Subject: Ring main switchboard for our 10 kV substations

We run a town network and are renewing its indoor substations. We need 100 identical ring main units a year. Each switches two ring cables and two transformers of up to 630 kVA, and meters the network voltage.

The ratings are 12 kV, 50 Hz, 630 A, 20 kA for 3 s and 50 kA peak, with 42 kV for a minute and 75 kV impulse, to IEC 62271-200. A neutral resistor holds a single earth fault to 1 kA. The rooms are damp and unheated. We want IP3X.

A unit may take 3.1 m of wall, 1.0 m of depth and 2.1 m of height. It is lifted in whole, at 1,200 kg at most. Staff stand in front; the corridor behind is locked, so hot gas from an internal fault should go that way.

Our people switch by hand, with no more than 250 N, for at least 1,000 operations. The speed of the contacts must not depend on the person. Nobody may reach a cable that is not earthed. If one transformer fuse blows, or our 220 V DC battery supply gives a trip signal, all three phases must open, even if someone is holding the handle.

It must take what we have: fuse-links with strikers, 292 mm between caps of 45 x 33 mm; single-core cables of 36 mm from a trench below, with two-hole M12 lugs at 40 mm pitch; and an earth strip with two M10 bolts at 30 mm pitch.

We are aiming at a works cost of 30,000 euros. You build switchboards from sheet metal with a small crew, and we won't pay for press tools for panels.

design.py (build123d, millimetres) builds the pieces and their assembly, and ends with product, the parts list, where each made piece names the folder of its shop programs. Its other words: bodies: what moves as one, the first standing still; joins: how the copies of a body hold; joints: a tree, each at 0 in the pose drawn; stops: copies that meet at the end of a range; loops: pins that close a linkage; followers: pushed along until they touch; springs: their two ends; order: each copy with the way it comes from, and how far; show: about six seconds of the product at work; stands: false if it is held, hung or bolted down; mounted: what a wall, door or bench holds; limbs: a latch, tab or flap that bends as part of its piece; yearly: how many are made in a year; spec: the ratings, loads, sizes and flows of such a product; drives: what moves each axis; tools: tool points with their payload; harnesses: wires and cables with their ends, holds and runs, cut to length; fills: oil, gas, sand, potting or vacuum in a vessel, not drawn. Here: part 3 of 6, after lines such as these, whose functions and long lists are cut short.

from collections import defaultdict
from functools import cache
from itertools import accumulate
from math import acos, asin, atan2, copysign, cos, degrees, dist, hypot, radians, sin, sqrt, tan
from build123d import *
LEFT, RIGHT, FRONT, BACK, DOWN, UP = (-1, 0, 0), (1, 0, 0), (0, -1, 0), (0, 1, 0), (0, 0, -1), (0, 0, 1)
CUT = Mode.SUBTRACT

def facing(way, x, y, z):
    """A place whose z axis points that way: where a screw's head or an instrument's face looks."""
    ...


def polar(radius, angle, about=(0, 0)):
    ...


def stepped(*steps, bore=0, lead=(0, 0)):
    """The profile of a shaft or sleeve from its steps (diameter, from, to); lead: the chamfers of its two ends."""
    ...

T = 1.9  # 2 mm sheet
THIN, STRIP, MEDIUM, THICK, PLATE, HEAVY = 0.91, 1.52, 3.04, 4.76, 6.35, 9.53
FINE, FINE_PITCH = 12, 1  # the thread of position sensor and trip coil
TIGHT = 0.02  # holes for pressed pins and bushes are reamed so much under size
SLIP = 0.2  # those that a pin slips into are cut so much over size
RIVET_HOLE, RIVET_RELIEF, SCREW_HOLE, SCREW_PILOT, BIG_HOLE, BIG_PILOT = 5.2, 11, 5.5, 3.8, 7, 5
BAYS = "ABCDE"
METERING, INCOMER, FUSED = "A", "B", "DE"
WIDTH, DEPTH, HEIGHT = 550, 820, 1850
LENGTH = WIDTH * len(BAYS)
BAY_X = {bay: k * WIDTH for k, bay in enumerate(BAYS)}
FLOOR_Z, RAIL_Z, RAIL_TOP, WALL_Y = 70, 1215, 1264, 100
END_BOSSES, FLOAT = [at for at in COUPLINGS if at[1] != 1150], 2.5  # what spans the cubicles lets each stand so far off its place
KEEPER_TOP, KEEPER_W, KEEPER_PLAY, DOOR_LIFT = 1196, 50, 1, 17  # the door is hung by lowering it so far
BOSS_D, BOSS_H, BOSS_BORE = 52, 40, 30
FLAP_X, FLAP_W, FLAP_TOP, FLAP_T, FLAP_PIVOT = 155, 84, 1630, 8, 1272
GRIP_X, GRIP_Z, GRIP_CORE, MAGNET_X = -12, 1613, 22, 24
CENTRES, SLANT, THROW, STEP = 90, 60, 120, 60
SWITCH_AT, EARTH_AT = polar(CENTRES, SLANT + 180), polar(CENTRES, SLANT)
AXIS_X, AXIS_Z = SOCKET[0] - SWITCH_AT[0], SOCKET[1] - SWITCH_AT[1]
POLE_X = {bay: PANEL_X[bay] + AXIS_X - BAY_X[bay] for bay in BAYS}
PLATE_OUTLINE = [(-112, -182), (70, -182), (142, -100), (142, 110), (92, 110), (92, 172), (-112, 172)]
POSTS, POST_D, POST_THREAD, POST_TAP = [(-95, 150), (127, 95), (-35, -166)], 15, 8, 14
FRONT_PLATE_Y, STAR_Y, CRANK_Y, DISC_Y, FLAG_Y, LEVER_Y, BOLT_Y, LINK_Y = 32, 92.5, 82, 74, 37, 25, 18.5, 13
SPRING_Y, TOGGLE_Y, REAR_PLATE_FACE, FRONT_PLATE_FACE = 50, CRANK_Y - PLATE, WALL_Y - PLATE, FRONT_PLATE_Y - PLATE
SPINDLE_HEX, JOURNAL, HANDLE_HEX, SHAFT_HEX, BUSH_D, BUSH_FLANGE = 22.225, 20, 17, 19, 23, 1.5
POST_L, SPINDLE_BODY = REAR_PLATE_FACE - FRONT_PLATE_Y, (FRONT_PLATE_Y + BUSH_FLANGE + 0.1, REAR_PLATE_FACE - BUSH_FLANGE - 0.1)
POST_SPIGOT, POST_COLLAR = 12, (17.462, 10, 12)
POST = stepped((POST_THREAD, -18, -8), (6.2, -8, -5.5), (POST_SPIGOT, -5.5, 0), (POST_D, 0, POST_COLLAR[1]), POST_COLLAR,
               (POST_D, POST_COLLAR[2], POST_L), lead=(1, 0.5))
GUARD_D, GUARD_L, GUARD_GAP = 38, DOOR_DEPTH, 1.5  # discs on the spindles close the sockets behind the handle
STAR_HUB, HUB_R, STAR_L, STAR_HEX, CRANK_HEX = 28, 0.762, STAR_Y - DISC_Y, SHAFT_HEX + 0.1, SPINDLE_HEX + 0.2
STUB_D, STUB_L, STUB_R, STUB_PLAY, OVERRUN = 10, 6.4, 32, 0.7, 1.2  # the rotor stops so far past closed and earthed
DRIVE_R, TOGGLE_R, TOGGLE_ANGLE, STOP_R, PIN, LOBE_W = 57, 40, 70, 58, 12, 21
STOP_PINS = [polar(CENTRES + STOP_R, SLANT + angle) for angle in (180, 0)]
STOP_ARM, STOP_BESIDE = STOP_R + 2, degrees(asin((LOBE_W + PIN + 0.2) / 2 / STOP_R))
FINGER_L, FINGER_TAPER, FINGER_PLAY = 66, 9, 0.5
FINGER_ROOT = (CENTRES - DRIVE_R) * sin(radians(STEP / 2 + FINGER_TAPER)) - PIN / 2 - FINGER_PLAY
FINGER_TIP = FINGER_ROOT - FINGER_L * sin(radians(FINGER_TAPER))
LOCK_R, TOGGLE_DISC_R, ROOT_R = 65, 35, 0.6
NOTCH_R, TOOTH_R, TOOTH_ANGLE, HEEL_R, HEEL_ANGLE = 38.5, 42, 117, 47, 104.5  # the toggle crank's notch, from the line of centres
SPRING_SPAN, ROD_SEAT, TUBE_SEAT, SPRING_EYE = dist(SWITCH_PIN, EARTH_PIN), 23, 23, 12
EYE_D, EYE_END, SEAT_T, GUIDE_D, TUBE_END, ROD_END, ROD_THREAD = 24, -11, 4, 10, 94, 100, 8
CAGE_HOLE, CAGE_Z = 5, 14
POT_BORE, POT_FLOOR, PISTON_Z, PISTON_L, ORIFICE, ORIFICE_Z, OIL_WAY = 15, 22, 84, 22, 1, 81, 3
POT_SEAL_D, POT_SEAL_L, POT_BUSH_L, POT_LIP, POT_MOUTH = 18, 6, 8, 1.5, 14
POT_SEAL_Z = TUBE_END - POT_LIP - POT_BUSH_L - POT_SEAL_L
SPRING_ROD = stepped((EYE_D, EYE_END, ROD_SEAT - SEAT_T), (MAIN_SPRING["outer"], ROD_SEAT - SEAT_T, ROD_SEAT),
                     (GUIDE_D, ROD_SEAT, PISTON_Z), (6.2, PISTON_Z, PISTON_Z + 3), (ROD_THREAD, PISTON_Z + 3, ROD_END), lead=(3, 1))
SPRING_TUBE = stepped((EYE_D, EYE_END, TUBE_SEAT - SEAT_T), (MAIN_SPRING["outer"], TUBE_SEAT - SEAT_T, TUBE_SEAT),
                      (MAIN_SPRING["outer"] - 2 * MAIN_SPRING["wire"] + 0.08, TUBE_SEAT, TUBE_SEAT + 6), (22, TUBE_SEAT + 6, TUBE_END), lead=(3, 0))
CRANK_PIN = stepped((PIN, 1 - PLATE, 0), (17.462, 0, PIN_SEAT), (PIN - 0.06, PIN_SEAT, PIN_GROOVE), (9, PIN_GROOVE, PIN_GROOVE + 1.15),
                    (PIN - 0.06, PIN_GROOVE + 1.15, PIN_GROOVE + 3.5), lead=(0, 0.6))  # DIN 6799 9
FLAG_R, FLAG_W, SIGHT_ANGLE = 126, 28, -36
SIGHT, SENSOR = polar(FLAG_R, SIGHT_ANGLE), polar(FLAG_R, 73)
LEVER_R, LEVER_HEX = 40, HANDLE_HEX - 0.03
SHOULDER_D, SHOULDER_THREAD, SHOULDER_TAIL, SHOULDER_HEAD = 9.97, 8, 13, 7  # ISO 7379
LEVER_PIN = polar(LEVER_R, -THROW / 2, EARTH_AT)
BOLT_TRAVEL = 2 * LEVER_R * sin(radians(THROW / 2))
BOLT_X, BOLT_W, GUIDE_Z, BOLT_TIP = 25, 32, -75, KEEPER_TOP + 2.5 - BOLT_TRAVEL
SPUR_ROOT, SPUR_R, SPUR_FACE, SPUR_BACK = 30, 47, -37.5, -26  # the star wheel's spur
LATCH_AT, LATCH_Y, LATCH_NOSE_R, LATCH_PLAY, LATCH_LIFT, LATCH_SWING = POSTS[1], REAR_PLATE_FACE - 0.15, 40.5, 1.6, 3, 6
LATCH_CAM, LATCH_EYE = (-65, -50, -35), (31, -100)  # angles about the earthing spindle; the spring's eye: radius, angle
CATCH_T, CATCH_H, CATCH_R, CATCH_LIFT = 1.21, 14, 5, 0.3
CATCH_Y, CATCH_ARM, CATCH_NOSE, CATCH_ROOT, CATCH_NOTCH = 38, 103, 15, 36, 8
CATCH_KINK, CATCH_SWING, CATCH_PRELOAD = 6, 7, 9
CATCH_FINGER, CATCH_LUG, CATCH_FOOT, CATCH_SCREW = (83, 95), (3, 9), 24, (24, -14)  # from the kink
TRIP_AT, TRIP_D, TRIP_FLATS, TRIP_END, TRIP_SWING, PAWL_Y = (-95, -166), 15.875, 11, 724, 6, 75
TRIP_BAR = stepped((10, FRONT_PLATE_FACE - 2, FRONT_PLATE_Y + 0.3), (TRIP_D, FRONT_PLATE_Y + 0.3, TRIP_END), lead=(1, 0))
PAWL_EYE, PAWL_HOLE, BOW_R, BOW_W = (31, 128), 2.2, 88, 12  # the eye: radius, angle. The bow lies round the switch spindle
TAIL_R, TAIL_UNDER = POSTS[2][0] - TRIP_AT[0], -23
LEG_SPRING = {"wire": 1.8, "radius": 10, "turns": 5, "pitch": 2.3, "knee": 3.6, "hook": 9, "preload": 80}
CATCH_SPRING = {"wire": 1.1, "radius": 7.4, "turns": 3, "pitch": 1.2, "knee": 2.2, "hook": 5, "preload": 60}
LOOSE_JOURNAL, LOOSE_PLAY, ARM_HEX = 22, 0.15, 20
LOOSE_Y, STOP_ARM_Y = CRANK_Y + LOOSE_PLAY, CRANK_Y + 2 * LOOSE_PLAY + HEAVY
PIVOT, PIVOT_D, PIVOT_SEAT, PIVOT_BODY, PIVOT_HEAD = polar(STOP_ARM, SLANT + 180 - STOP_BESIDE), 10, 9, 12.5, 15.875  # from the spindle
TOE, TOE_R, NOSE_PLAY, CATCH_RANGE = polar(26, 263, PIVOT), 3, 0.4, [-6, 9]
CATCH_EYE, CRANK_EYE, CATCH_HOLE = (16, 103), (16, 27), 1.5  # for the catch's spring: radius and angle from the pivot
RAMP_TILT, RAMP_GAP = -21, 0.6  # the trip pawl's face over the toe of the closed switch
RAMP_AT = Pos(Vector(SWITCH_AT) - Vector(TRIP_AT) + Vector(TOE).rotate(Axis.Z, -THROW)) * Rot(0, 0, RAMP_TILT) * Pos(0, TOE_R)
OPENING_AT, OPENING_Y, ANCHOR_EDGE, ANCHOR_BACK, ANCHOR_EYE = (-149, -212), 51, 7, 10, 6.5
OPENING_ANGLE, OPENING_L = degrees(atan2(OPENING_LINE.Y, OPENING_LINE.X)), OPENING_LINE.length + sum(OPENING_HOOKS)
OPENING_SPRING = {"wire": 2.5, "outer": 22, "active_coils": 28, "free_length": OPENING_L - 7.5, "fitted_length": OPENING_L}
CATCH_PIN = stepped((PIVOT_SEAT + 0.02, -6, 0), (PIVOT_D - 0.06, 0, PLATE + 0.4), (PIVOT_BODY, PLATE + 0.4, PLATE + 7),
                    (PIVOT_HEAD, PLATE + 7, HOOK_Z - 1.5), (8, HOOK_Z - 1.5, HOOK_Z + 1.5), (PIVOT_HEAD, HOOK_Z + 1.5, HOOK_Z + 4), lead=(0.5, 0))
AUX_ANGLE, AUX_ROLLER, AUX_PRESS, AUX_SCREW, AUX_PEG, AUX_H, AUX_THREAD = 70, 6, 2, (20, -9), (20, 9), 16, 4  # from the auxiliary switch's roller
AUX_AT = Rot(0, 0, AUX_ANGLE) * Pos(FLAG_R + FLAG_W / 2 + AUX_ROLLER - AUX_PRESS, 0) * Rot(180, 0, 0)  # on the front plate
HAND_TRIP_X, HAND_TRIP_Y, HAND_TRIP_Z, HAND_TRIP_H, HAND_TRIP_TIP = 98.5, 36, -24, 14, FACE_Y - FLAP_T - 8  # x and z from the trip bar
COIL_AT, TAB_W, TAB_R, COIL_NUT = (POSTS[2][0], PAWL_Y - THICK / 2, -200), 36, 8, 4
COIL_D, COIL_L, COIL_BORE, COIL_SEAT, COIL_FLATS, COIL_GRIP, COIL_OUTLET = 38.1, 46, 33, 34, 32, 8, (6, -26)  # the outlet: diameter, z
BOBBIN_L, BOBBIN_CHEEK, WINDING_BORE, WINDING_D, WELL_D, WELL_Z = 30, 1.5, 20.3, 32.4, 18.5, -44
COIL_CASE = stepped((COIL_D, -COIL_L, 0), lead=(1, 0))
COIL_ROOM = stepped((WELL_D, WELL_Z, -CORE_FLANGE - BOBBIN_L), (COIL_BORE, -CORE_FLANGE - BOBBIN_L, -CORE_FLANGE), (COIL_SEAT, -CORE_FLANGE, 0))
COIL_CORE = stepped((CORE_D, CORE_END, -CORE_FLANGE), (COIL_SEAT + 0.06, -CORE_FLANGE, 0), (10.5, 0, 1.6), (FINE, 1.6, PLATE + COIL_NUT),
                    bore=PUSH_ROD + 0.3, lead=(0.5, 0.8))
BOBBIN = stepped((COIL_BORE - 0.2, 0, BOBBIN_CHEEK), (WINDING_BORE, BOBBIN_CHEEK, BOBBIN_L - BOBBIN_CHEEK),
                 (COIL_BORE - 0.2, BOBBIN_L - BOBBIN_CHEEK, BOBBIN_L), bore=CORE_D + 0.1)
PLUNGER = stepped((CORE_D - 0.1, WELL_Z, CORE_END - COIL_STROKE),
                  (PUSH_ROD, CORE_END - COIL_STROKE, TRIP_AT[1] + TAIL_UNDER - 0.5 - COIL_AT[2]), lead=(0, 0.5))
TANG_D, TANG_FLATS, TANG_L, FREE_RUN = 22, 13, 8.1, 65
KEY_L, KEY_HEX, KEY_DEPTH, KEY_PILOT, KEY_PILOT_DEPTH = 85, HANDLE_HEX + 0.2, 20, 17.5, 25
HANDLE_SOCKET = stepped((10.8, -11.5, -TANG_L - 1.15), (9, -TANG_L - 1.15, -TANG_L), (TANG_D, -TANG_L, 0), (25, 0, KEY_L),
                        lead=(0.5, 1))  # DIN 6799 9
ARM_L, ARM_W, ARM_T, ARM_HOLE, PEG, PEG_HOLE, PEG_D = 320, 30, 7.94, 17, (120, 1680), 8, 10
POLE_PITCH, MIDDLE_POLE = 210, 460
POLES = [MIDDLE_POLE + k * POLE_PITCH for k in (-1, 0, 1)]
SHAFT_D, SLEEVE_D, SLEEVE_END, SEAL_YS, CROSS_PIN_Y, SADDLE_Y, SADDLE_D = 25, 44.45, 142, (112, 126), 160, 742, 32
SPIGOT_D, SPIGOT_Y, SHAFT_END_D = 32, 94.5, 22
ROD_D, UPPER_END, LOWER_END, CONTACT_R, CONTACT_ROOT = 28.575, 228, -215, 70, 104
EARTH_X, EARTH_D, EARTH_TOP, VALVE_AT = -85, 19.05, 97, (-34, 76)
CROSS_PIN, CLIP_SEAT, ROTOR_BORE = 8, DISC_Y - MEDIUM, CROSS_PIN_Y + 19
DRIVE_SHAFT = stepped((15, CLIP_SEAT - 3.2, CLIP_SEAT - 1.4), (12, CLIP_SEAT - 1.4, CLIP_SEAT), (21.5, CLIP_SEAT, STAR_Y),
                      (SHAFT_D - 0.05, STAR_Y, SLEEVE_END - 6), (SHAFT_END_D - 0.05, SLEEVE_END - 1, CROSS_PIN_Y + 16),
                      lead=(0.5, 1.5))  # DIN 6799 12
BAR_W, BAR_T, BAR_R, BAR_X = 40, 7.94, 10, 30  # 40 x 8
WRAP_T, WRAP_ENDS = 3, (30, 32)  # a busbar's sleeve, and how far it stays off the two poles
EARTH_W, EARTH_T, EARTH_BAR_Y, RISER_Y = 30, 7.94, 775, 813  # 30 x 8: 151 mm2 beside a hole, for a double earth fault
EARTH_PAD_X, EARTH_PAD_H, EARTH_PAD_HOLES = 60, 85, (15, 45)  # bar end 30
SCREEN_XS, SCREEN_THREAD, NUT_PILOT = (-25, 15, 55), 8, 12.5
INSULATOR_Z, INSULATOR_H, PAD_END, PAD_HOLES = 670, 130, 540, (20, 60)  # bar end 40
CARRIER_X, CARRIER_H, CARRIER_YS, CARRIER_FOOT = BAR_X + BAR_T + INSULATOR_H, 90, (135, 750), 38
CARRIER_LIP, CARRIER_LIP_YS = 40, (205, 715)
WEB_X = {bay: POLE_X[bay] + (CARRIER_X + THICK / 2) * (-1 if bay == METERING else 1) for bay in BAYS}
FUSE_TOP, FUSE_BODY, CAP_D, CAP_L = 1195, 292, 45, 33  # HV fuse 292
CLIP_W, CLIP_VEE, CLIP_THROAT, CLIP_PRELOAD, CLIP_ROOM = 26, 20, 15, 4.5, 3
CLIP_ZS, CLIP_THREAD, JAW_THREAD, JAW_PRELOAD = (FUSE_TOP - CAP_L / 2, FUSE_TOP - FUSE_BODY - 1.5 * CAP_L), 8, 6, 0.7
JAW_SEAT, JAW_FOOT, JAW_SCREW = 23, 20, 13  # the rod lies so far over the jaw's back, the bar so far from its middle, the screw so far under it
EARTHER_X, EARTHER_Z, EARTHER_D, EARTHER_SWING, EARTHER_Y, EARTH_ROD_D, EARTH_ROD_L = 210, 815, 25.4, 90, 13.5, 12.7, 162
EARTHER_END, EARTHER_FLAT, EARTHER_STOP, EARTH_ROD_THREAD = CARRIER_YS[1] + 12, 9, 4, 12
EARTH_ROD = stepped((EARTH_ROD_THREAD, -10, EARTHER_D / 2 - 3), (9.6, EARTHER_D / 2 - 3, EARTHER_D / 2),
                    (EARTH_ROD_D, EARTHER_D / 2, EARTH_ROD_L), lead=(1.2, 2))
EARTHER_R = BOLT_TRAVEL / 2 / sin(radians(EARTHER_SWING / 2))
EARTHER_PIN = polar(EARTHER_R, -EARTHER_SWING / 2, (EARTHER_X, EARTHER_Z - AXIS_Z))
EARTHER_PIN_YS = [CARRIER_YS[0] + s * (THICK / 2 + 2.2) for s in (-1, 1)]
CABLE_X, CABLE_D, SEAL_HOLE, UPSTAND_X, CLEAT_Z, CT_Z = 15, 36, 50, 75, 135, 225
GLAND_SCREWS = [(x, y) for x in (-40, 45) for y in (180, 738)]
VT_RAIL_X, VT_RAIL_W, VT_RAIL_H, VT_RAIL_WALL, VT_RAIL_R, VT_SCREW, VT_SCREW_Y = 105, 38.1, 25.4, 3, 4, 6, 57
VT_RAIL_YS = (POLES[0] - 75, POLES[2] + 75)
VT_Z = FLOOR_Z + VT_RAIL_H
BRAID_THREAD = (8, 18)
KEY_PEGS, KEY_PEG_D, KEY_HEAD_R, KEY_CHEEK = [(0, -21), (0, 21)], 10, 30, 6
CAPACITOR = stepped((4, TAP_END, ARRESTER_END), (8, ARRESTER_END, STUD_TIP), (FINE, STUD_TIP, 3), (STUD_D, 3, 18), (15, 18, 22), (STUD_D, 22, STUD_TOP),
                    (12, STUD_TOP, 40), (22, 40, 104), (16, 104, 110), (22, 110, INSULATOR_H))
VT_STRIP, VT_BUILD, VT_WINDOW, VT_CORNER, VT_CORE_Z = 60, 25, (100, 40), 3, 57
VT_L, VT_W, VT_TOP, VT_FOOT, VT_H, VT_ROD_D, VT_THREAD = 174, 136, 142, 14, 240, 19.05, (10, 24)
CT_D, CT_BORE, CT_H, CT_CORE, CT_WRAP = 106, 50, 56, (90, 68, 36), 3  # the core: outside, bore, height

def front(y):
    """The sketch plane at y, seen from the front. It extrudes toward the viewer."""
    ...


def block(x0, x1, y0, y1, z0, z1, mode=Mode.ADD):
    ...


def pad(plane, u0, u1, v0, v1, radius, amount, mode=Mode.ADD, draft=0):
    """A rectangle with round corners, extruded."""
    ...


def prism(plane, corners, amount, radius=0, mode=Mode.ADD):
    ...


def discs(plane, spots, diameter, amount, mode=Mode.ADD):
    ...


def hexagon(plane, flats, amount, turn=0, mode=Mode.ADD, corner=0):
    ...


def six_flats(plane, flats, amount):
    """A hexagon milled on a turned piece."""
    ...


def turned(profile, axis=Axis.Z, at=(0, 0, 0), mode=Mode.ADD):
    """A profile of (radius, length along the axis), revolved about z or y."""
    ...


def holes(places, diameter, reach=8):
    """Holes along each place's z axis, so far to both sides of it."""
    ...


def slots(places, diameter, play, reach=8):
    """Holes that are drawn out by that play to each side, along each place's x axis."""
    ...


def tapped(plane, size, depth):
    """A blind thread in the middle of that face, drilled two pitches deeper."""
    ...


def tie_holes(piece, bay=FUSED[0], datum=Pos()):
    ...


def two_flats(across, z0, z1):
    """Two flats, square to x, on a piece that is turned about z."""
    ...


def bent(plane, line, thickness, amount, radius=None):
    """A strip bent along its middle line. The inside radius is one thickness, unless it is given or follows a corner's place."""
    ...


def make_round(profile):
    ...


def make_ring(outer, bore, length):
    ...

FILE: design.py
def make_opening_spring():
    """Close-coiled between two hooks."""
    wire, mean = OPENING_SPRING["wire"], OPENING_SPRING["outer"] - OPENING_SPRING["wire"]
    with BuildPart() as spring:
        with BuildSketch(Plane.XZ):
            with Locations((0, OPENING_L / 2)):
                SlotOverall(OPENING_L, mean, rotation=90)
                SlotOverall(OPENING_L - wire + SLIP, mean - wire + SLIP, rotation=90, mode=CUT)
                Rectangle(mean, OPENING_L - mean, align=(Align.MIN, Align.CENTER), mode=CUT)
        extrude(amount=wire / 3, both=True)
        with BuildSketch(Plane.XY.offset(mean - wire / 2)):
            Circle((mean + wire) / 2)
            Circle((mean - wire) / 2, mode=CUT)
        extrude(amount=OPENING_L - 2 * mean + wire)
    return spring.part


def make_drive_shaft():
    """Its cross hole lies in a thinner end, which passes the O-rings without touching them; a cone leads them on."""
    with BuildPart() as shaft:
        turned(DRIVE_SHAFT, Axis.Y)
        six_flats(front(STAR_Y), SHAFT_HEX - 0.05, STAR_Y - CLIP_SEAT)
        holes([Rot(0, STEP - 90, 0) * Pos(0, CROSS_PIN_Y, 0)], CROSS_PIN - TIGHT, SHAFT_D)
    return shaft.part


# ---- Mechanism

def make_rear_plate():
    """The trip coil slides into the fork at its foot, and the opening spring hooks into the tab on its arm."""
    x, out, z = COIL_AT[0], WALL_Y - COIL_AT[1], COIL_AT[2] + PLATE / 2
    arm, eye = Plane(Pos(OPENING_AT) * Rot(0, 0, OPENING_ANGLE - 90)), WALL_Y - OPENING_Y
    with BuildPart() as plate:
        prism(Plane.XY, PLATE_OUTLINE, PLATE, 10)
        bent(Plane.YZ.offset(x - TAB_W / 2), [(z + 20, PLATE / 2), (z, PLATE / 2), (z, out + TAB_W / 2)], PLATE, TAB_W, TAB_R)
        pad(front(z + PLATE / 2), x - FINE / 2 - SLIP, x + FINE / 2 + SLIP, out - FINE / 2 - SLIP, out + TAB_W, FINE / 2, PLATE, CUT)
        prism(arm, [(18, -ANCHOR_BACK), (28, -ANCHOR_BACK), (50, 72), (22, 60), (22, ANCHOR_EDGE + 4), (18, ANCHOR_EDGE)], PLATE)
        bent(Plane(arm.location * front(ANCHOR_EDGE).location), [(18, PLATE / 2), (0, PLATE / 2), (0, eye + 10)], PLATE, ANCHOR_EDGE + ANCHOR_BACK, TAB_R)
        holes([arm.location * facing(RIGHT, 0, -2, eye)], ANCHOR_EYE)
        Hole((SPIGOT_D + SLIP) / 2)
        discs(Plane.XY, [SWITCH_AT, EARTH_AT], BUSH_D - TIGHT, PLATE, CUT)
        discs(Plane.XY, STOP_PINS, PIN - TIGHT, PLATE, CUT)
        discs(Plane.XY, POSTS, POST_SPIGOT - TIGHT, PLATE, CUT)
        discs(Plane.XY, [TRIP_AT], TRIP_D + 0.3, PLATE, CUT)
        with BuildSketch():
            SlotArc(Edge.make_circle(STUB_R, start_angle=SLANT - STEP / 2, end_angle=SLANT + 1.5 * STEP), STUB_D + 2 * STUB_PLAY)
        extrude(amount=PLATE, mode=CUT)
    return plate.part


def make_front_plate():
    x, z, u, v = FLAP_X + GRIP_X - AXIS_X, GRIP_Z - AXIS_Z, TRIP_AT[0] + HAND_TRIP_X, TRIP_AT[1] + HAND_TRIP_Z
    with BuildPart() as plate:
        prism(Plane.XY, PLATE_OUTLINE, PLATE, 10)
        discs(Plane.XY, [SWITCH_AT, EARTH_AT], BUSH_D - TIGHT, PLATE, CUT)
        discs(Plane.XY, POSTS, 8.4, PLATE, CUT)
        discs(Plane.XY, STOP_PINS, PIN + SLIP, PLATE, CUT)
        discs(Plane.XY, [(BOLT_X, GUIDE_Z)], SHOULDER_THREAD, PLATE, CUT)
        discs(Plane.XY, [TRIP_AT], 10.2, PLATE, CUT)
        discs(Plane.XY, [SIGHT], 24, PLATE, CUT)
        discs(Plane.XY, [SENSOR], FINE, PLATE, CUT)
        holes([AUX_AT * Pos(AUX_SCREW)], AUX_THREAD)
        holes([AUX_AT * Pos(AUX_PEG)], 5)
        pad(Plane.XY, x - 4, x + 7, z - 22, z + 15, 3, PLATE, CUT)  # for the flap's hook
        pad(Plane.XY, u - 4, u + 6, v, v + 21, 3, PLATE, CUT)  # for the trip lever
        with BuildSketch(Plane(EARTH_AT)):  # for the tail of the earthing lever's pin
            SlotArc(Edge.make_circle(LEVER_R, start_angle=-THROW / 2, end_angle=THROW / 2), SHOULDER_THREAD + 2)
        extrude(amount=PLATE, mode=CUT)
    return plate.part


def make_post():
    """It is pressed into the rear plate, and its stud passes through the front wall. On one of them the open latch turns, behind the collar."""
    with BuildPart() as post:
        turned(POST)
        tapped(Plane.XY.offset(POST_L), POST_THREAD, POST_TAP)
    return post.part


def journals(tip, fused):
    d, rear, end = JOURNAL - 0.05, SPINDLE_BODY[1], WALL_Y - 0.5
    steps = [(d, tip, TOGGLE_Y - 1), (LOOSE_JOURNAL - 0.06, TOGGLE_Y - 1, rear), (d, rear, end)] if fused else [(d, tip, end)]
    return stepped(*steps, lead=(2, 0.8))


def make_spindle(tip, neck, fused=False):
    """Hexagon bar with two journals. From neck to tip it has the hexagon that the handle takes.

    That of a fused switch has a third journal for the loose crank, and six flats behind it for the stop arm.
    """
    fore, rear = SPINDLE_BODY
    end = TOGGLE_Y if fused else rear
    with BuildPart() as spindle:
        turned(journals(tip, fused), Axis.Y)
        hexagon(front(end), SPINDLE_HEX, end - fore)
        six_flats(front(neck), HANDLE_HEX, neck - tip)
        if fused:
            six_flats(front(rear), ARM_HEX + 0.04, rear - STOP_ARM_Y + HEAVY)
    return spindle.part


def make_drive_crank(loose=False):
    """One of its two pins throws the star wheel over, the other back. Its two other arms land on the stop pin."""
    lobes = [polar(DRIVE_R, angle) for angle in (0, THROW)]
    with BuildPart() as crank:
        with BuildSketch() as outline:
            Circle(TOGGLE_R)
            for x, y in [*lobes, *(polar(STOP_ARM, angle) for angle in (180 - STOP_BESIDE, 180 + THROW + STOP_BESIDE))]:
                SlotCenterPoint((x / 2, y / 2), (x, y), LOBE_W)
            fillet(outline.vertices().filter_by(lambda v: Vector(v).length < TOGGLE_R + 0.1), 3)
        extrude(amount=PLATE)
        if loose:
            Hole(LOOSE_JOURNAL / 2)
            for at, diameter in ((PIVOT, PIVOT_SEAT - TIGHT), (polar(*CRANK_EYE, PIVOT), CATCH_HOLE)):
                holes([Rot(0, 0, -SLANT) * Pos(at)], diameter)
        else:
            hexagon(Plane.XY, CRANK_HEX, PLATE, mode=CUT)
        discs(Plane.XY, lobes, PIN - TIGHT, PLATE, CUT)
    return crank.part


def make_toggle_crank(tooth=None):
    """It carries the spring, and the position disc locks it by its hollow. On a fused switch the trip catch lies behind its tooth."""
    x, y = polar(TOGGLE_R, TOGGLE_ANGLE)
    with BuildPart() as crank:
        with BuildSketch() as outline:
            Circle(TOGGLE_DISC_R)
            SlotCenterPoint((x / 2, y / 2), (x, y), 22)
            if tooth:
                Polygon((0, 0), *(polar(*p) for p in [(HEEL_R, TOGGLE_ANGLE + 8), (HEEL_R, HEEL_ANGLE), (NOTCH_R, HEEL_ANGLE), (NOTCH_R, tooth),
                                                      (TOOTH_R, tooth), (TOOTH_R, TOOTH_ANGLE + 5), (TOGGLE_DISC_R - 0.1, TOOTH_ANGLE + 32)]), align=None)
            fillet(outline.vertices().filter_by(lambda v: Vector(v).length < NOTCH_R + 0.1 and v.Y > 1), ROOT_R)
            with Locations((CENTRES, 0)):
                Circle(LOCK_R + 0.5, mode=CUT)
        extrude(amount=PLATE)
        hexagon(Plane.XY, CRANK_HEX, PLATE, mode=CUT, corner=ROOT_R)
        discs(Plane.XY, [(x, y)], PIN + 0.1, PLATE, CUT)
    return crank.part


def make_stop_arm():
    """It stops a fused switch's spindle at closed, so that the catch bears only the opening spring; its hub keeps the loose crank on."""
    with BuildPart() as arm:
        with BuildSketch() as outline:
            Circle(18)
            SlotCenterPoint(polar(STOP_ARM / 2, 180 + THROW + STOP_BESIDE), polar(STOP_ARM, 180 + THROW + STOP_BESIDE), LOBE_W)
            fillet(outline.vertices().filter_by(lambda v: Vector(v).length < 19 and v.Y < -1), 3)
        extrude(amount=HEAVY)
        hexagon(Plane.XY, ARM_HEX, HEAVY, mode=CUT)
    return arm.part


def make_trip_catch(play=NOSE_PLAY):
    """The origin is the spindle. When the trip pawl presses its toe, its nose leaves the notch and the opening spring has the crank."""
    tip, face = SLANT + HEEL_ANGLE + NOSE_PLAY, SLANT + TOOTH_ANGLE - play
    hook = [(NOTCH_R, tip), (49, tip), (54, 178), (67, 220), (53, 220), (45, 195), (TOOTH_R + 1.5, face), (NOTCH_R, face)]
    with BuildPart() as catch:
        with BuildSketch() as outline:
            Polygon(*(polar(*p) for p in hook), align=None)
            fillet(outline.vertices(), ROOT_R)
            SlotCenterPoint((Vector(PIVOT) + Vector(TOE)) / 2, TOE, 2 * TOE_R)
            with Locations(PIVOT):
                Circle(9.5)
                Circle(PIVOT_D / 2, mode=CUT)
        extrude(amount=PLATE)
        discs(Plane.XY, [polar(*CATCH_EYE, PIVOT)], CATCH_HOLE, PLATE, CUT)
    return catch.part


def make_catch_pin():
    """The catch turns on it. Its head keeps the catch's spring on, and the opening spring hooks into its groove."""
    return make_round(CATCH_PIN)


def make_open_latch():
    """Its nose takes the star wheel's spur, square to the line of its post. The earthing crank's pin runs along its hollow edge."""
    def lowered(point, angle):
        return Vector(LATCH_AT) + (Vector(point) - Vector(LATCH_AT)).rotate(Axis.Z, -angle)

    face, cam = SPUR_FACE - LATCH_PLAY, [lowered(polar(DRIVE_R + PIN / 2, angle, EARTH_AT), LATCH_LIFT) for angle in LATCH_CAM]
    nose = [polar(SPUR_R + 2, face), polar(LATCH_NOSE_R, face), polar(LATCH_NOSE_R, face - 8), polar(SPUR_R + 5, face - 27)]
    rest, lifted = Vector(STOP_PINS[1]), lowered(STOP_PINS[1], LATCH_SWING)
    with BuildPart() as latch:
        with BuildSketch() as outline:
            with BuildLine():
                ThreePointArc(*cam)
                Polyline(cam[0], (51, 13), (50, -12), *nose, (28, -53), (50, -44), (84, 6), (130, 54), (136, 95), (118, 95), (110, 62), cam[2])
            make_face()
            fillet(outline.vertices(), 1)
            SlotCenterPoint((Vector(LATCH_AT) * 2 + rest + lifted) / 4, LATCH_AT, 32)
            with Locations(LATCH_AT):
                Circle(POST_D / 2 + 0.1, mode=CUT)
            SlotCenterPoint((rest + lifted) / 2, rest, PIN + SLIP, mode=CUT)
        extrude(amount=HEAVY, dir=UP)
        discs(Plane.XY, [polar(*LATCH_EYE, LATCH_AT)], PAWL_HOLE, HEAVY, CUT)
    return latch.part


def make_crank_pin():
    return make_round(CRANK_PIN)


def spring_eye(seat):
    """The end of a spring guide along z: a flat eye on the crank pin, behind the spring's seat.

    A screw clamp in the small holes of both eyes holds the spring short whenever the front plate is off.
    """
    two_flats(SPRING_EYE, EYE_END, seat - SEAT_T)
    holes([facing(RIGHT, 0, 0, 0)], PIN)
    holes([facing(RIGHT, 0, 0, CAGE_Z)], CAGE_HOLE)


def make_spring_rod():
    """As the spring throws the switch, the oil under the piston leaves through the orifice and up the rod."""
    with BuildPart() as rod:
        turned(SPRING_ROD)
        spring_eye(ROD_SEAT)
        discs(Plane.XY.offset(ORIFICE_Z - 2), [(0, 0)], OIL_WAY, ROD_END, CUT)
        holes([facing(RIGHT, GUIDE_D / 2, 0, ORIFICE_Z)], ORIFICE, GUIDE_D / 2)
    return rod.part


def make_piston():
    return make_ring(POT_BORE - 0.05, ROD_THREAD, PISTON_L)


def make_rod_bush():
    """It guides the rod and backs the seal."""
    return make_ring(POT_SEAL_D - 0.03, GUIDE_D + 0.1, POT_BUSH_L)


def make_spring_tube():
    """It hangs mouth down, with air above its oil. The lip is rolled over the bush when the rod is in."""
    with BuildPart() as tube:
        turned(SPRING_TUBE)
        spring_eye(TUBE_SEAT)
        turned(stepped((POT_BORE, POT_FLOOR, POT_SEAL_Z), (POT_SEAL_D, POT_SEAL_Z, TUBE_END - POT_LIP),
                       (POT_MOUTH, TUBE_END - POT_LIP, TUBE_END)), mode=CUT)
    return tube.part


def make_star_wheel():
    """One finger for each spindle, and a spur for the open latch. Its hub spaces the position disc; its stub stops the rotor in the rear plate's slot."""
    with BuildPart() as star:
        with BuildSketch() as outline:
            Circle(18)
            for angle in (STEP / 2, 180 - STEP / 2):
                tip, right, left = polar(FINGER_L, angle), angle - 90 + FINGER_TAPER, angle + 90 - FINGER_TAPER
                Polygon(polar(FINGER_ROOT, right), polar(FINGER_TIP, right, tip), polar(FINGER_TIP, left, tip), polar(FINGER_ROOT, left), align=None)
                with Locations(tip):
                    Circle(FINGER_TIP)
            spur = [(17, SPUR_FACE - 50), (SPUR_ROOT, SPUR_FACE), (SPUR_R, SPUR_FACE), (SPUR_R, SPUR_BACK), (17, SPUR_BACK + 45)]
            Polygon((0, 0), *(polar(r, angle - SLANT) for r, angle in spur), align=None)
            fillet(outline.vertices().filter_by(lambda v: Vector(v).length < SPUR_ROOT + 1 and abs(v.Y) > 0.01), 5)
        extrude(amount=HEAVY)
        for at, diameter, root, end in (((0, 0), STAR_HUB, HEAVY, STAR_L), (polar(STUB_R, STEP / 2), STUB_D, 0, -STUB_L)):
            discs(Plane.XY, [at], diameter, end)
            fillet(star.edges().filter_by_position(Axis.Z, root - 0.1, root + 0.1).sort_by_distance((*at, root))[0], HUB_R)
        hexagon(Plane.XY, STAR_HEX, STAR_L, mode=CUT, corner=ROOT_R)
    return star.part

def make_position_disc():
    """Its sector locks the idle spindle; its flag shows a dot, a bar or a triangle for open, closed or earthed."""
    rise, sight = DISC_Y - FLAG_Y, SIGHT_ANGLE + 90 - SLANT
    with BuildPart() as disc:
        with BuildSketch():
            Circle(LOCK_R)
            Polygon((0, 0), polar(2 * LOCK_R, -45), polar(2 * LOCK_R, 45), align=None, mode=Mode.INTERSECT)
            Circle(18)
        extrude(amount=MEDIUM)
        bent(front(8), [(50, MEDIUM / 2), (99, MEDIUM / 2), (99, rise + MEDIUM / 2), (FLAG_R - 10, rise + MEDIUM / 2)], MEDIUM, 16, 9.5)
        with BuildSketch(Plane.XY.offset(rise)):
            SlotArc(Edge.make_circle(FLAG_R, start_angle=sight - STEP - 2, end_angle=sight + STEP + 2), FLAG_W)
            with Locations(polar(FLAG_R, sight)):
                Circle(3.5, mode=CUT)
            with Locations(polar(FLAG_R, sight - STEP)):
                Rectangle(3.2, 11, rotation=90 - SLANT - STEP, mode=CUT)
            with Locations(polar(FLAG_R, sight + STEP)):
                RegularPolygon(6, 3, mode=CUT)
        extrude(amount=MEDIUM)
        hexagon(Plane.XY, SHAFT_HEX + 0.1, MEDIUM, 30, CUT)
    return disc.part


def lever_arm(radius, hub):
    with BuildSketch() as outline:
        Circle(hub / 2)
        SlotCenterPoint((radius / 2, 0), (radius, 0), 22)
    extrude(outline.sketch, PLATE)
    discs(Plane.XY, [(radius, 0)], SHOULDER_THREAD, PLATE, CUT)


def make_switch_guard():
    return make_ring(GUARD_D, JOURNAL - 0.05 - TIGHT, MEDIUM)


def make_earthing_guard():
    with BuildPart() as guard:
        discs(Plane.XY, [(0, 0)], GUARD_D, MEDIUM)
        hexagon(Plane.XY, LEVER_HEX, MEDIUM, mode=CUT)
    return guard.part


def make_guard_tube():
    """Welded behind a fascia's earthing hole, it leads the handle and ends close before the disc."""
    return make_ring(GUARD_D, BOSS_BORE, GUARD_L)


def make_earthing_lever():
    with BuildPart() as lever:
        lever_arm(LEVER_R, 36)
        hexagon(Plane.XY, LEVER_HEX, PLATE, mode=CUT)
    return lever.part


def make_shaft_lever():
    """The flat on the earthing shaft sets its angle."""
    with BuildPart() as lever:
        lever_arm(EARTHER_R, 42)
        with BuildSketch():
            Circle(EARTHER_D / 2 + 0.1)
            with Locations(polar(EARTHER_FLAT + 0.1 + EARTHER_D / 2, 90 + EARTHER_SWING / 2)):
                Rectangle(EARTHER_D, EARTHER_D, rotation=EARTHER_SWING / 2, mode=CUT)
        extrude(amount=PLATE, mode=CUT)
    return lever.part


def make_door_bolt():
    """The earthing lever's pin lifts it by the fork at its head. The catch holds it up by the window near its tip."""
    x0, x1, fork, z = BOLT_X - BOLT_W / 2, BOLT_X + BOLT_W / 2, EARTH_AT[0] + 12, LEVER_PIN[1]
    tip, far = BOLT_TIP - AXIS_Z, EARTH_AT[0] + LEVER_R
    with BuildPart() as bolt:
        prism(Plane.XY, [(x0, tip), (x1, tip), (x1, -80), (far + 14, -25), (far + 14, z + 16), (fork, z + 16), (fork, -18), (x0, -60)], THICK, 4)
        with BuildSketch():
            SlotCenterPoint((fork, z), (far + 0.5, z), 10.2)
            with Locations((BOLT_X, GUIDE_Z - BOLT_TRAVEL / 2)):
                SlotCenterToCenter(BOLT_TRAVEL, 10.2, rotation=90)
            with Locations((BOLT_X, RAIL_Z + T + CATCH_H + 1 - BOLT_TRAVEL - AXIS_Z)):
                RectangleRounded(CATCH_NOTCH, CATCH_H + 4, 1, align=(Align.CENTER, Align.MAX))
        extrude(amount=THICK, mode=CUT)
    return bolt.part


def make_bolt_catch():
    """A leaf spring that stands on edge on the shelf; the origin is its kink.

    Its finger hangs through the shelf, where the shut door's keeper holds it back. As the door opens, its nose springs
    into the window near the raised bolt's tip, so that the earthing spindle can't be turned back.
    """
    corner = polar(CATCH_ARM, 180 + CATCH_KINK)
    with BuildPart() as catch:
        bent(Plane.XY.offset(CATCH_LIFT), [(CATCH_ROOT, 0), (0, 0), corner, polar(CATCH_NOSE, 270 + CATCH_KINK, corner)],
             CATCH_T, CATCH_H, CATCH_R)
        for turn, (near, far), drop in ((0, CATCH_LUG, 2 * T), (180 + CATCH_KINK, CATCH_FINGER, RAIL_Z + T - KEEPER_TOP + 2 * MEDIUM)):
            pad(Plane(Rot(0, 0, turn) * front(CATCH_T / 2).location), near, far, -drop, CATCH_H / 2, 1, CATCH_T)
        block(CATCH_ROOT - CATCH_FOOT - 1.5, CATCH_ROOT, -CATCH_T, CATCH_T, 0, CATCH_R + CATCH_T + 1, CUT)
        bent(Plane.YZ.offset(CATCH_ROOT - CATCH_FOOT), [(0, CATCH_H), (0, CATCH_T / 2), (CATCH_SCREW[1] - 8, CATCH_T / 2)],
             CATCH_T, CATCH_FOOT, CATCH_R)
        holes([Pos(CATCH_SCREW)], SCREW_HOLE)
    return catch.part


TRIP_SEATS = [(FRONT_PLATE_Y, PAWL_Y), *((y - PLATE / 2 - 0.05, y + PLATE / 2 + 0.05) for y in POLES)]


def make_trip_bar():
    with BuildPart() as bar:
        turned(TRIP_BAR, Axis.Y)
        for y0, y1 in TRIP_SEATS:
            for s in (-1, 1):
                block(s * TRIP_FLATS / 2, s * TRIP_D, y0, y1, -TRIP_D, TRIP_D, CUT)
    return bar.part


def trip_bar_hole():
    with BuildSketch() as hole:
        Circle(TRIP_D / 2 + 0.05)
        Rectangle(TRIP_FLATS + 0.1, 2 * TRIP_D, mode=Mode.INTERSECT)
    extrude(hole.sketch, THICK, mode=CUT)


def make_trip_pawl(gap=RAMP_GAP):
    """Its bow reaches round the catch's path, and the ramp at its head presses the toe. Its forked tail stops on a post; the coil lifts it."""
    spindle, r = Vector(SWITCH_AT) - Vector(TRIP_AT), POST_D / 2
    with BuildPart() as pawl:
        with BuildSketch():
            with Locations(spindle):
                SlotArc(Edge.make_circle(BOW_R + BOW_W / 2, start_angle=117, end_angle=238), BOW_W)
            with Locations(RAMP_AT * Pos(0, gap)):
                Polygon((-9, 0), (19, 0), (19, 6), (-8, 12), align=None)
            Circle(15)
            Polygon((0, 0), (0, -14), (30, TAIL_UNDER), (TAIL_R + 8, TAIL_UNDER), (TAIL_R + 8, r + 8), (42, r + 8), (20, 2), align=None)
        extrude(amount=THICK)
        pad(Plane.XY, TAIL_R - r - 2, 2 * TAIL_R, -r - TAIL_R * sin(radians(TRIP_SWING)), r, 5, THICK, CUT)
        trip_bar_hole()
        discs(Plane.XY, [polar(*PAWL_EYE)], PAWL_HOLE, THICK, CUT)
    return pawl.part


def make_trip_lever():
    """Its tip stands in the window of the flap's block. A finger lifts it with 45 N, and opens the switch without any supply."""
    low, high, fore, tip = HAND_TRIP_Z - HAND_TRIP_H / 2, HAND_TRIP_Z + HAND_TRIP_H / 2, HAND_TRIP_Y - 3, HAND_TRIP_Y - HAND_TRIP_TIP
    with BuildPart() as lever:
        with BuildSketch():
            Circle(15)
            Polygon((0, 0), (-9, -11), (20, low), (45, low), (45, high), (35, high), (10, 10), align=None)
        extrude(amount=MEDIUM)
        bent(front(high), [(40, MEDIUM / 2), (HAND_TRIP_X, MEDIUM / 2), (HAND_TRIP_X, fore)], MEDIUM, HAND_TRIP_H)
        pad(Plane.YZ.offset(HAND_TRIP_X - MEDIUM / 2), HAND_TRIP_Z, high, fore - 10, tip, 2, MEDIUM)
        trip_bar_hole()
    return lever.part


def leg_spring_line(spring, first, leg, eye, reach=0, before=False):
    """From the fixed leg's tip, round the origin from the angle first, and into the eye of the piece that it turns clockwise.

    z = 0 is that piece's face; the coil lies behind it, or before it. With reach, the fixed leg has a hook that ends so far past that face.
    """
    radius, pitch, knee = spring["radius"], spring["pitch"], spring["knee"]
    last = eye[1] - degrees(acos(radius / eye[0]))
    height = pitch * (spring["turns"] + (last - first) / 360)
    start, end = Vector(*polar(radius, first), -knee - height), Vector(*polar(radius, last), -knee)
    inward, onward = Vector(polar(1, first + 90)), Vector(polar(1, last + 90))
    tip, bend = start - inward * leg, end + onward * (sqrt(eye[0] ** 2 - radius ** 2) - knee)
    root, mouth = tip + (0, 0, knee), bend + onward * knee + (0, 0, knee)
    line = [Edge.make_line((tip.X, tip.Y, reach), root), Edge.make_tangent_arc(root, DOWN, tip + inward * knee),
            Edge.make_line(tip + inward * knee, start)] if reach else [Edge.make_line(tip, start)]
    line += [Edge.make_helix(pitch, height, radius, (0, 0, start.Z)).rotate(Axis.Z, first), Edge.make_line(end, bend),
             Edge.make_tangent_arc(bend, onward, mouth), Edge.make_line(mouth, mouth + (0, 0, spring["hook"]))]
    return [edge.mirror(Plane.XY) for edge in line] if before else line


def leg_on_pin(pin, about, diameter):
    """Where a spring's leg leaves its coil to lie on that pin."""
    x, y = pin[0] - about[0], pin[1] - about[1]
    return degrees(atan2(y, x) + acos((LEG_SPRING["radius"] + (LEG_SPRING["wire"] + diameter) / 2) / hypot(x, y))), round(hypot(x, y)) + 2


def pawl_spring_line():
    return leg_spring_line(LEG_SPRING, *leg_on_pin(POSTS[2], TRIP_AT, POST_D), PAWL_EYE)


def latch_spring_line():
    return leg_spring_line(LEG_SPRING, *leg_on_pin(STOP_PINS[1], LATCH_AT, PIN), LATCH_EYE, before=True)


def catch_spring_line():
    (far, angle), radius = CRANK_EYE, CATCH_SPRING["radius"]
    return leg_spring_line(CATCH_SPRING, angle + degrees(acos(radius / far)), sqrt(far ** 2 - radius ** 2), CATCH_EYE, PLATE + 5, True)


def make_leg_spring(line, sizes):
    with BuildPart() as spring:
        with BuildSketch(Plane(line[0] @ 0, z_dir=line[0] % 0)):
            Circle(sizes["wire"] / 2)
        sweep(path=Wire(line))
    return spring.part


def make_coil_case():
    """The pot that closes the trip coil's magnetic circuit. The plunger rests in the well in its floor."""
    with BuildPart() as case:
        turned(COIL_CASE)
        turned(COIL_ROOM, mode=CUT)
        two_flats(COIL_FLATS, -COIL_L, COIL_GRIP - COIL_L)
        holes([facing(RIGHT, COIL_D / 2, 0, COIL_OUTLET[1])], COIL_OUTLET[0], 4)
    return case.part


def make_coil_core():
    return make_round(COIL_CORE)


def make_coil_bobbin():
    return make_round(BOBBIN)


def make_trip_winding():
    return make_ring(WINDING_D, WINDING_BORE, BOBBIN_L - 2 * BOBBIN_CHEEK)


def make_plunger():
    return make_round(PLUNGER)


def make_trip_paddle():
    """It hangs on the trip bar and reaches over a fuse's striker."""
    under, tip, jaw = FUSE_TOP + 5 - AXIS_Z - TRIP_AT[1], 8 - TRIP_AT[0], TRIP_FLATS / 2 + 0.05
    with BuildPart() as paddle:
        prism(Plane.XY, [(-14, 10), (-14, -30), (8, under), (tip, under), (tip, under + 14), (24, under + 18), (14, -30), (14, 10)], PLATE, 3)
        pad(Plane.XY, -jaw, jaw, -TRIP_D / 2, 20, 2.5, PLATE, CUT)
    return paddle.part


def make_handle_socket():
    """It goes onto either spindle; z = 0 is the arm's shoulder."""
    mouth = Plane.XY.offset(KEY_L)
    with BuildPart() as socket:
        turned(HANDLE_SOCKET)
        two_flats(TANG_FLATS, -TANG_L, 0)
        discs(mouth, [(0, 0)], KEY_PILOT, -KEY_PILOT_DEPTH, CUT)
        hexagon(mouth, KEY_HEX, -KEY_DEPTH, mode=CUT)
    return socket.part


def make_handle_arm():
    """The socket's tang runs free in its eye, so that past dead centre the spring throws the switch ahead of the hand."""
    with BuildPart() as arm:
        with BuildSketch():
            Circle(21)
            SlotCenterPoint((ARM_L / 2, 0), (ARM_L, 0), ARM_W)
        extrude(amount=ARM_T)
        discs(Plane.XY, [(ARM_L, 0)], ARM_HOLE, ARM_T, CUT)
        with BuildSketch():
            Circle(TANG_D / 2 + 0.12)
            with PolarLocations((TANG_FLATS / 2 + 0.12) / cos(radians(FREE_RUN / 2)), 2, FREE_RUN / 2):
                Polygon((0, 0), polar(TANG_D, FREE_RUN / 2 - 90), polar(TANG_D, 90 - FREE_RUN / 2), align=None, mode=CUT)
        extrude(amount=ARM_T, mode=CUT)
    return arm.part


# ---- Bars and cable room: x from the poles' line

def busbar_strip(span, cranked, cover=0):
    """Its cranked end lies on the next bar; the last bar is flat. With cover it is so much thicker all round."""
    low, run = BAR_T / 2, BAR_T / tan(radians(12))
    end = [(span - 50 - run, low), (span - 50, low + BAR_T), (span + 20, low + BAR_T)] if cranked else [(span + 20, low)]
    bent(front(BAR_W / 2 + cover), [(-20, low), *end], BAR_T + 2 * cover, BAR_W + 2 * cover, BAR_R - cover)


def make_busbar_sleeve(span, cranked=True):
    """Insulating tape, where the bar passes the walls and the earth strap; the joints stay bare."""
    near, far = WRAP_ENDS
    with BuildPart() as sleeve:
        busbar_strip(span, cranked, WRAP_T)
        block(near, span - far, -BAR_W, BAR_W, -BAR_W, BAR_W, Mode.INTERSECT)
        add(make_busbar(span, cranked), mode=CUT)
    return sleeve.part


def make_busbar(span, cranked=True):
    with BuildPart() as bar:
        busbar_strip(span, cranked)
        pad(Plane.XY, -20, span + 20, -BAR_W / 2, BAR_W / 2, 15, 2 * BAR_T, Mode.INTERSECT)
        holes([Pos()], 11, 2 * BAR_T)
        slots([Pos(span, 0)], 11, FLOAT / 2, 2 * BAR_T)
    return bar.part


def hanging_bar(bottom):
    """A bar from under a lower terminal down to that height."""
    top, x = AXIS_Z + LOWER_END - BAR_T / 2, BAR_X + BAR_T / 2
    bent(front(BAR_W / 2), [(-18, top), (x, top), (x, bottom)], BAR_T, BAR_W, BAR_R)
    holes([Pos(0, 0, top)], 11)


def bar_holes(heights, diameter):
    discs(Plane.YZ.offset(BAR_X), [(0, z) for z in heights], diameter, BAR_T, CUT)


def make_dropper():
    with BuildPart() as bar:
        hanging_bar(PAD_END)
        bar_holes([INSULATOR_Z], 11)
        bar_holes([PAD_END + z for z in PAD_HOLES], 13.5)  # bar end 40
    return bar.part


def make_upper_fuse_bar():
    with BuildPart() as bar:
        hanging_bar(CLIP_ZS[0] - CLIP_W / 2)
        bar_holes(CLIP_ZS[:1], CLIP_THREAD)
    return bar.part


def make_lower_fuse_bar():
    with BuildPart() as bar:
        pad(Plane.YZ.offset(BAR_X), -BAR_W / 2, BAR_W / 2, PAD_END, CLIP_ZS[1] + CLIP_W / 2, 6, BAR_T)
        bar_holes(CLIP_ZS[1:], CLIP_THREAD)
        bar_holes([EARTHER_Z - JAW_SEAT - JAW_SCREW], JAW_THREAD)
        bar_holes([INSULATOR_Z], 11)
        bar_holes([PAD_END + z for z in PAD_HOLES], 13.5)  # bar end 40
    return bar.part


def lyre(leg, t):
    """A spring clip from the middle line of one leg; the first point lies in its back."""
    bent(Plane.XY.offset(-CLIP_W / 2), [*leg[::-1], *((x, -y, *radius) for x, y, *radius in leg)], t, CLIP_W, 2 * t)


def make_fuse_clip():
    """HV clips 292: each leg presses with 35 to 55 N on a cap of 44 to 46. The flared tabs, 364 apart, take the striker's kick."""
    cradle, back, stop = CAP_D / 2 - 0.02, BAR_X - THIN / 2, -(CAP_L + THIN) / 2 - CLIP_ROOM
    apex = polar((cradle + THIN / 2) / cos(radians(CLIP_VEE + CLIP_THROAT) / 2), 90 - (CLIP_VEE - CLIP_THROAT) / 2)
    root, throat = ((x, apex[1] - abs(x - apex[0]) * tan(radians(slope))) for x, slope in ((back, CLIP_VEE), (-9, CLIP_THROAT)))
    with BuildPart() as clip:
        lyre([root, (*apex, cradle), throat, (-16, 25)], THIN)
        holes([facing(RIGHT, back, 0, 0)], CLIP_THREAD + 0.4, THIN)
        bent(front(8), [(back, 1 - CLIP_W / 2), (back, stop), (18, stop), (12, stop - 2.5)], THIN, 16, 2 * THIN)
    return clip.part


def make_earthing_jaw():
    """It opens upward, and its flare gathers a rod that is 4 off. Its foot is tightened with the rod in it."""
    grip, foot = EARTH_ROD_D / 2 + STRIP / 2 - 0.02, JAW_FOOT - STRIP / 2
    with BuildPart() as jaw:
        lyre([(STRIP / 2, 13), (JAW_SEAT - 5, grip), (JAW_SEAT + 5, grip), (JAW_SEAT + 15, 12)], STRIP)
        bent(front(7), [(STRIP / 2, CLIP_W / 2 - 1), (STRIP / 2, foot), (-JAW_SCREW - 8, foot)], STRIP, 14, 2 * STRIP)
        holes([Pos(-JAW_SCREW, 0, foot)], JAW_THREAD + 0.4, STRIP)
    return jaw.part


def make_carrier(bay):
    """It is welded to a side wall and carries the three insulators, and in a fuse cubicle the earthing shaft."""
    side, web = -1 if bay == METERING else 1, WEB_X[bay]
    foot = WIDTH / 2 + side * (WIDTH / 2 - T - THICK / 2)
    near, far = CARRIER_YS
    with BuildPart() as carrier:
        bent(Plane.XY.offset(INSULATOR_Z - CARRIER_H / 2),
             [(foot, near - CARRIER_FOOT), (foot, near), (web, near), (web, far), (foot, far), (foot, far + CARRIER_FOOT)], THICK, CARRIER_H)
        holes([facing(RIGHT, web, y, INSULATOR_Z) for y in POLES], FINE + 2 * SLIP * (bay in FUSED))
        if bay not in METERING + FUSED:  # no fuse limits a ring's fault: two lips bear each pole's 190 N m
            for s in (-1, 1):
                edge = INSULATOR_Z + s * (CARRIER_H / 2 + 1.5 * THICK + 1)
                bent(front(CARRIER_LIP_YS[1]), [(web, edge - s * 12), (web, edge), (web + CARRIER_LIP, edge)], THICK, CARRIER_LIP_YS[1] - CARRIER_LIP_YS[0])
        tie_holes("Carrier", bay)
        if bay in FUSED:
            holes([facing(RIGHT, web, y + v, INSULATOR_Z) for y in POLES for _, v in KEY_PEGS], KEY_PEG_D + SLIP)
            x = POLE_X[bay] + EARTHER_X
            for y in CARRIER_YS:
                pad(front(y + THICK / 2), x - 25, x + 45, INSULATOR_Z, EARTHER_Z + 28, 15, THICK)
                holes([facing(FRONT, x, y, EARTHER_Z)], EARTHER_D + 0.3)
    return carrier.part


def make_earthing_shaft():
    with BuildPart() as shaft:
        turned(stepped((EARTHER_D, EARTHER_Y, EARTHER_END)), Axis.Y)
        block(-EARTHER_D, EARTHER_D, EARTHER_Y, EARTHER_Y + PLATE, EARTHER_FLAT, EARTHER_D, CUT)
        holes([Pos(0, y, 0) for y in POLES], EARTH_ROD_THREAD, EARTHER_D)
        holes([Pos(0, y, 0) for y in EARTHER_PIN_YS], EARTHER_STOP - TIGHT, EARTHER_D)
        tapped(front(EARTHER_END).reverse(), *BRAID_THREAD)
    return shaft.part


def make_earthing_blade():
    return make_round(EARTH_ROD)


def make_earthing_link():
    line = [LEVER_PIN, (LEVER_PIN[0] + 6, -300), EARTHER_PIN]
    with BuildPart() as link:
        with BuildSketch():
            for (x0, z0), (x1, z1) in zip(line, line[1:]):
                SlotCenterPoint(((x0 + x1) / 2, (z0 + z1) / 2), (x1, z1), 19)
        extrude(amount=THICK)
        discs(Plane.XY, [LEVER_PIN, EARTHER_PIN], 10.2, THICK, CUT)
    return link.part


def make_earth_strap():
    top, foot = AXIS_Z + EARTH_TOP + EARTH_T / 2, FLOOR_Z + 1.5 * EARTH_T
    with BuildPart() as strap:
        bent(Plane.YZ.offset(-EARTH_W / 2), [(MIDDLE_POLE - 15, top), (RISER_Y, top), (RISER_Y, foot), (EARTH_BAR_Y - 15, foot)], EARTH_T, EARTH_W)
        holes([Pos(0, MIDDLE_POLE, top)], 9)
        holes([Pos(0, EARTH_BAR_Y, foot)], 11)
    return strap.part


def make_earth_bar():
    """The station's earth strip is bolted to its upturned end, and the screens of the cables to its tapped holes."""
    xs = [BAY_X[bay] + POLE_X[bay] for bay in BAYS]
    with BuildPart() as bar:
        bent(front(EARTH_W / 2), [(EARTH_PAD_X, EARTH_PAD_H), (EARTH_PAD_X, EARTH_T / 2), (LENGTH - 40, EARTH_T / 2)], EARTH_T, EARTH_W)
        holes([facing(RIGHT, EARTH_PAD_X, 0, EARTH_PAD_H - z) for z in EARTH_PAD_HOLES], 11)  # bar end 30
        slots([Pos(x + EARTH_X, 0) for x in xs], 11, FLOAT)
        discs(Plane.XY, [(x + u, 0) for x in xs[1:] for u in SCREEN_XS], SCREEN_THREAD, EARTH_T, CUT)
    return bar.part


def make_gland_plate():
    """Aluminium, so that no steel closes round a single phase."""
    x = UPSTAND_X + MEDIUM / 2
    with BuildPart() as plate:
        bent(front(POLES[2] + 82), [(-55, MEDIUM / 2), (x, MEDIUM / 2), (x, CT_Z + CT_H / 2 - FLOOR_Z)], MEDIUM, 2 * POLE_PITCH + 166)
        discs(Plane.XY, [(CABLE_X, y) for y in POLES], SEAL_HOLE, MEDIUM, CUT)
        discs(Plane.XY, GLAND_SCREWS, SCREW_HOLE, MEDIUM, CUT)
        holes([facing(RIGHT, x, y, CLEAT_Z - FLOOR_Z) for y in POLES], 9)
        tie_holes("Gland plate", datum=Pos(POLE_X[FUSED[0]], 0, FLOOR_Z))
    return plate.part


def make_transformer_rail():
    near, far = VT_RAIL_YS
    with BuildPart() as rail:
        for inset, mode in ((0, Mode.ADD), (VT_RAIL_WALL, CUT)):
            pad(front(far), inset - VT_RAIL_W / 2, VT_RAIL_W / 2 - inset, inset, VT_RAIL_H - inset, VT_RAIL_R - inset, far - near, mode)
        holes([Pos(0, y + VT_SCREW_Y, VT_RAIL_H) for y in POLES], VT_SCREW)
    return rail.part


def make_metering_bar():
    """From a fuse's lower clip down onto its voltage transformer."""
    x, foot = BAR_X + BAR_T / 2, VT_Z + VT_H + BAR_T / 2
    with BuildPart() as bar:
        bent(front(BAR_W / 2), [(-18, foot), (x, foot), (x, CLIP_ZS[1] + CLIP_W / 2)], BAR_T, BAR_W, BAR_R)
        holes([Pos(0, 0, foot)], 11)
        bar_holes(CLIP_ZS[1:], CLIP_THREAD)
        bar_holes([INSULATOR_Z], 11)
    return bar.part


# ---- Post insulators and instrument transformers

def solid_profile(profile):
    """The room that a hollow insert takes in its resin."""
    return [(0, profile[0][1]), *profile[1:-1], (0, profile[-1][1])]


def make_post_insulator(keyed=False):
    """Keyed, it has two pegs in the carrier and two cheeks beside the bar, which has no other fixing."""
    sheds = [p for z in range(14, 110, 22) for p in ((27, z), (38, z + 4), (38, z + 8), (27, z + 14))]
    with BuildPart() as insulator:
        turned([(0, 0), (30, 0), *sheds, (20, INSULATOR_H - 0.5), (0, INSULATOR_H - 0.5)])
        if keyed:
            turned(stepped((2 * KEY_HEAD_R, INSULATOR_H - 10, INSULATOR_H + KEY_CHEEK), lead=(3, 1)))
            block(-BAR_W, BAR_W, -(BAR_W + SLIP) / 2, (BAR_W + SLIP) / 2, INSULATOR_H - 0.5, 2 * INSULATOR_H, CUT)
            discs(Plane.XY, KEY_PEGS, KEY_PEG_D, -4.5)
        turned(CAPACITOR, mode=CUT)
    return insulator.part


CORE_HALVES = [Pos(0, 0, VT_CORE_Z) * Rot(0, 0, turn) * Rot(90, 0, 0) for turn in (0, 180)]


def make_cut_core():
    """One half of the voltage transformer's wound core; its ground faces lie at x = 0."""
    length, height = VT_WINDOW
    with BuildPart() as core:
        with BuildSketch():
            RectangleRounded(length + 2 * VT_BUILD, height + 2 * VT_BUILD, VT_CORNER + VT_BUILD)
            RectangleRounded(length, height, VT_CORNER, mode=CUT)
            split(bisect_by=Plane.YZ)
        extrude(amount=VT_STRIP / 2, both=True)
    return core.part
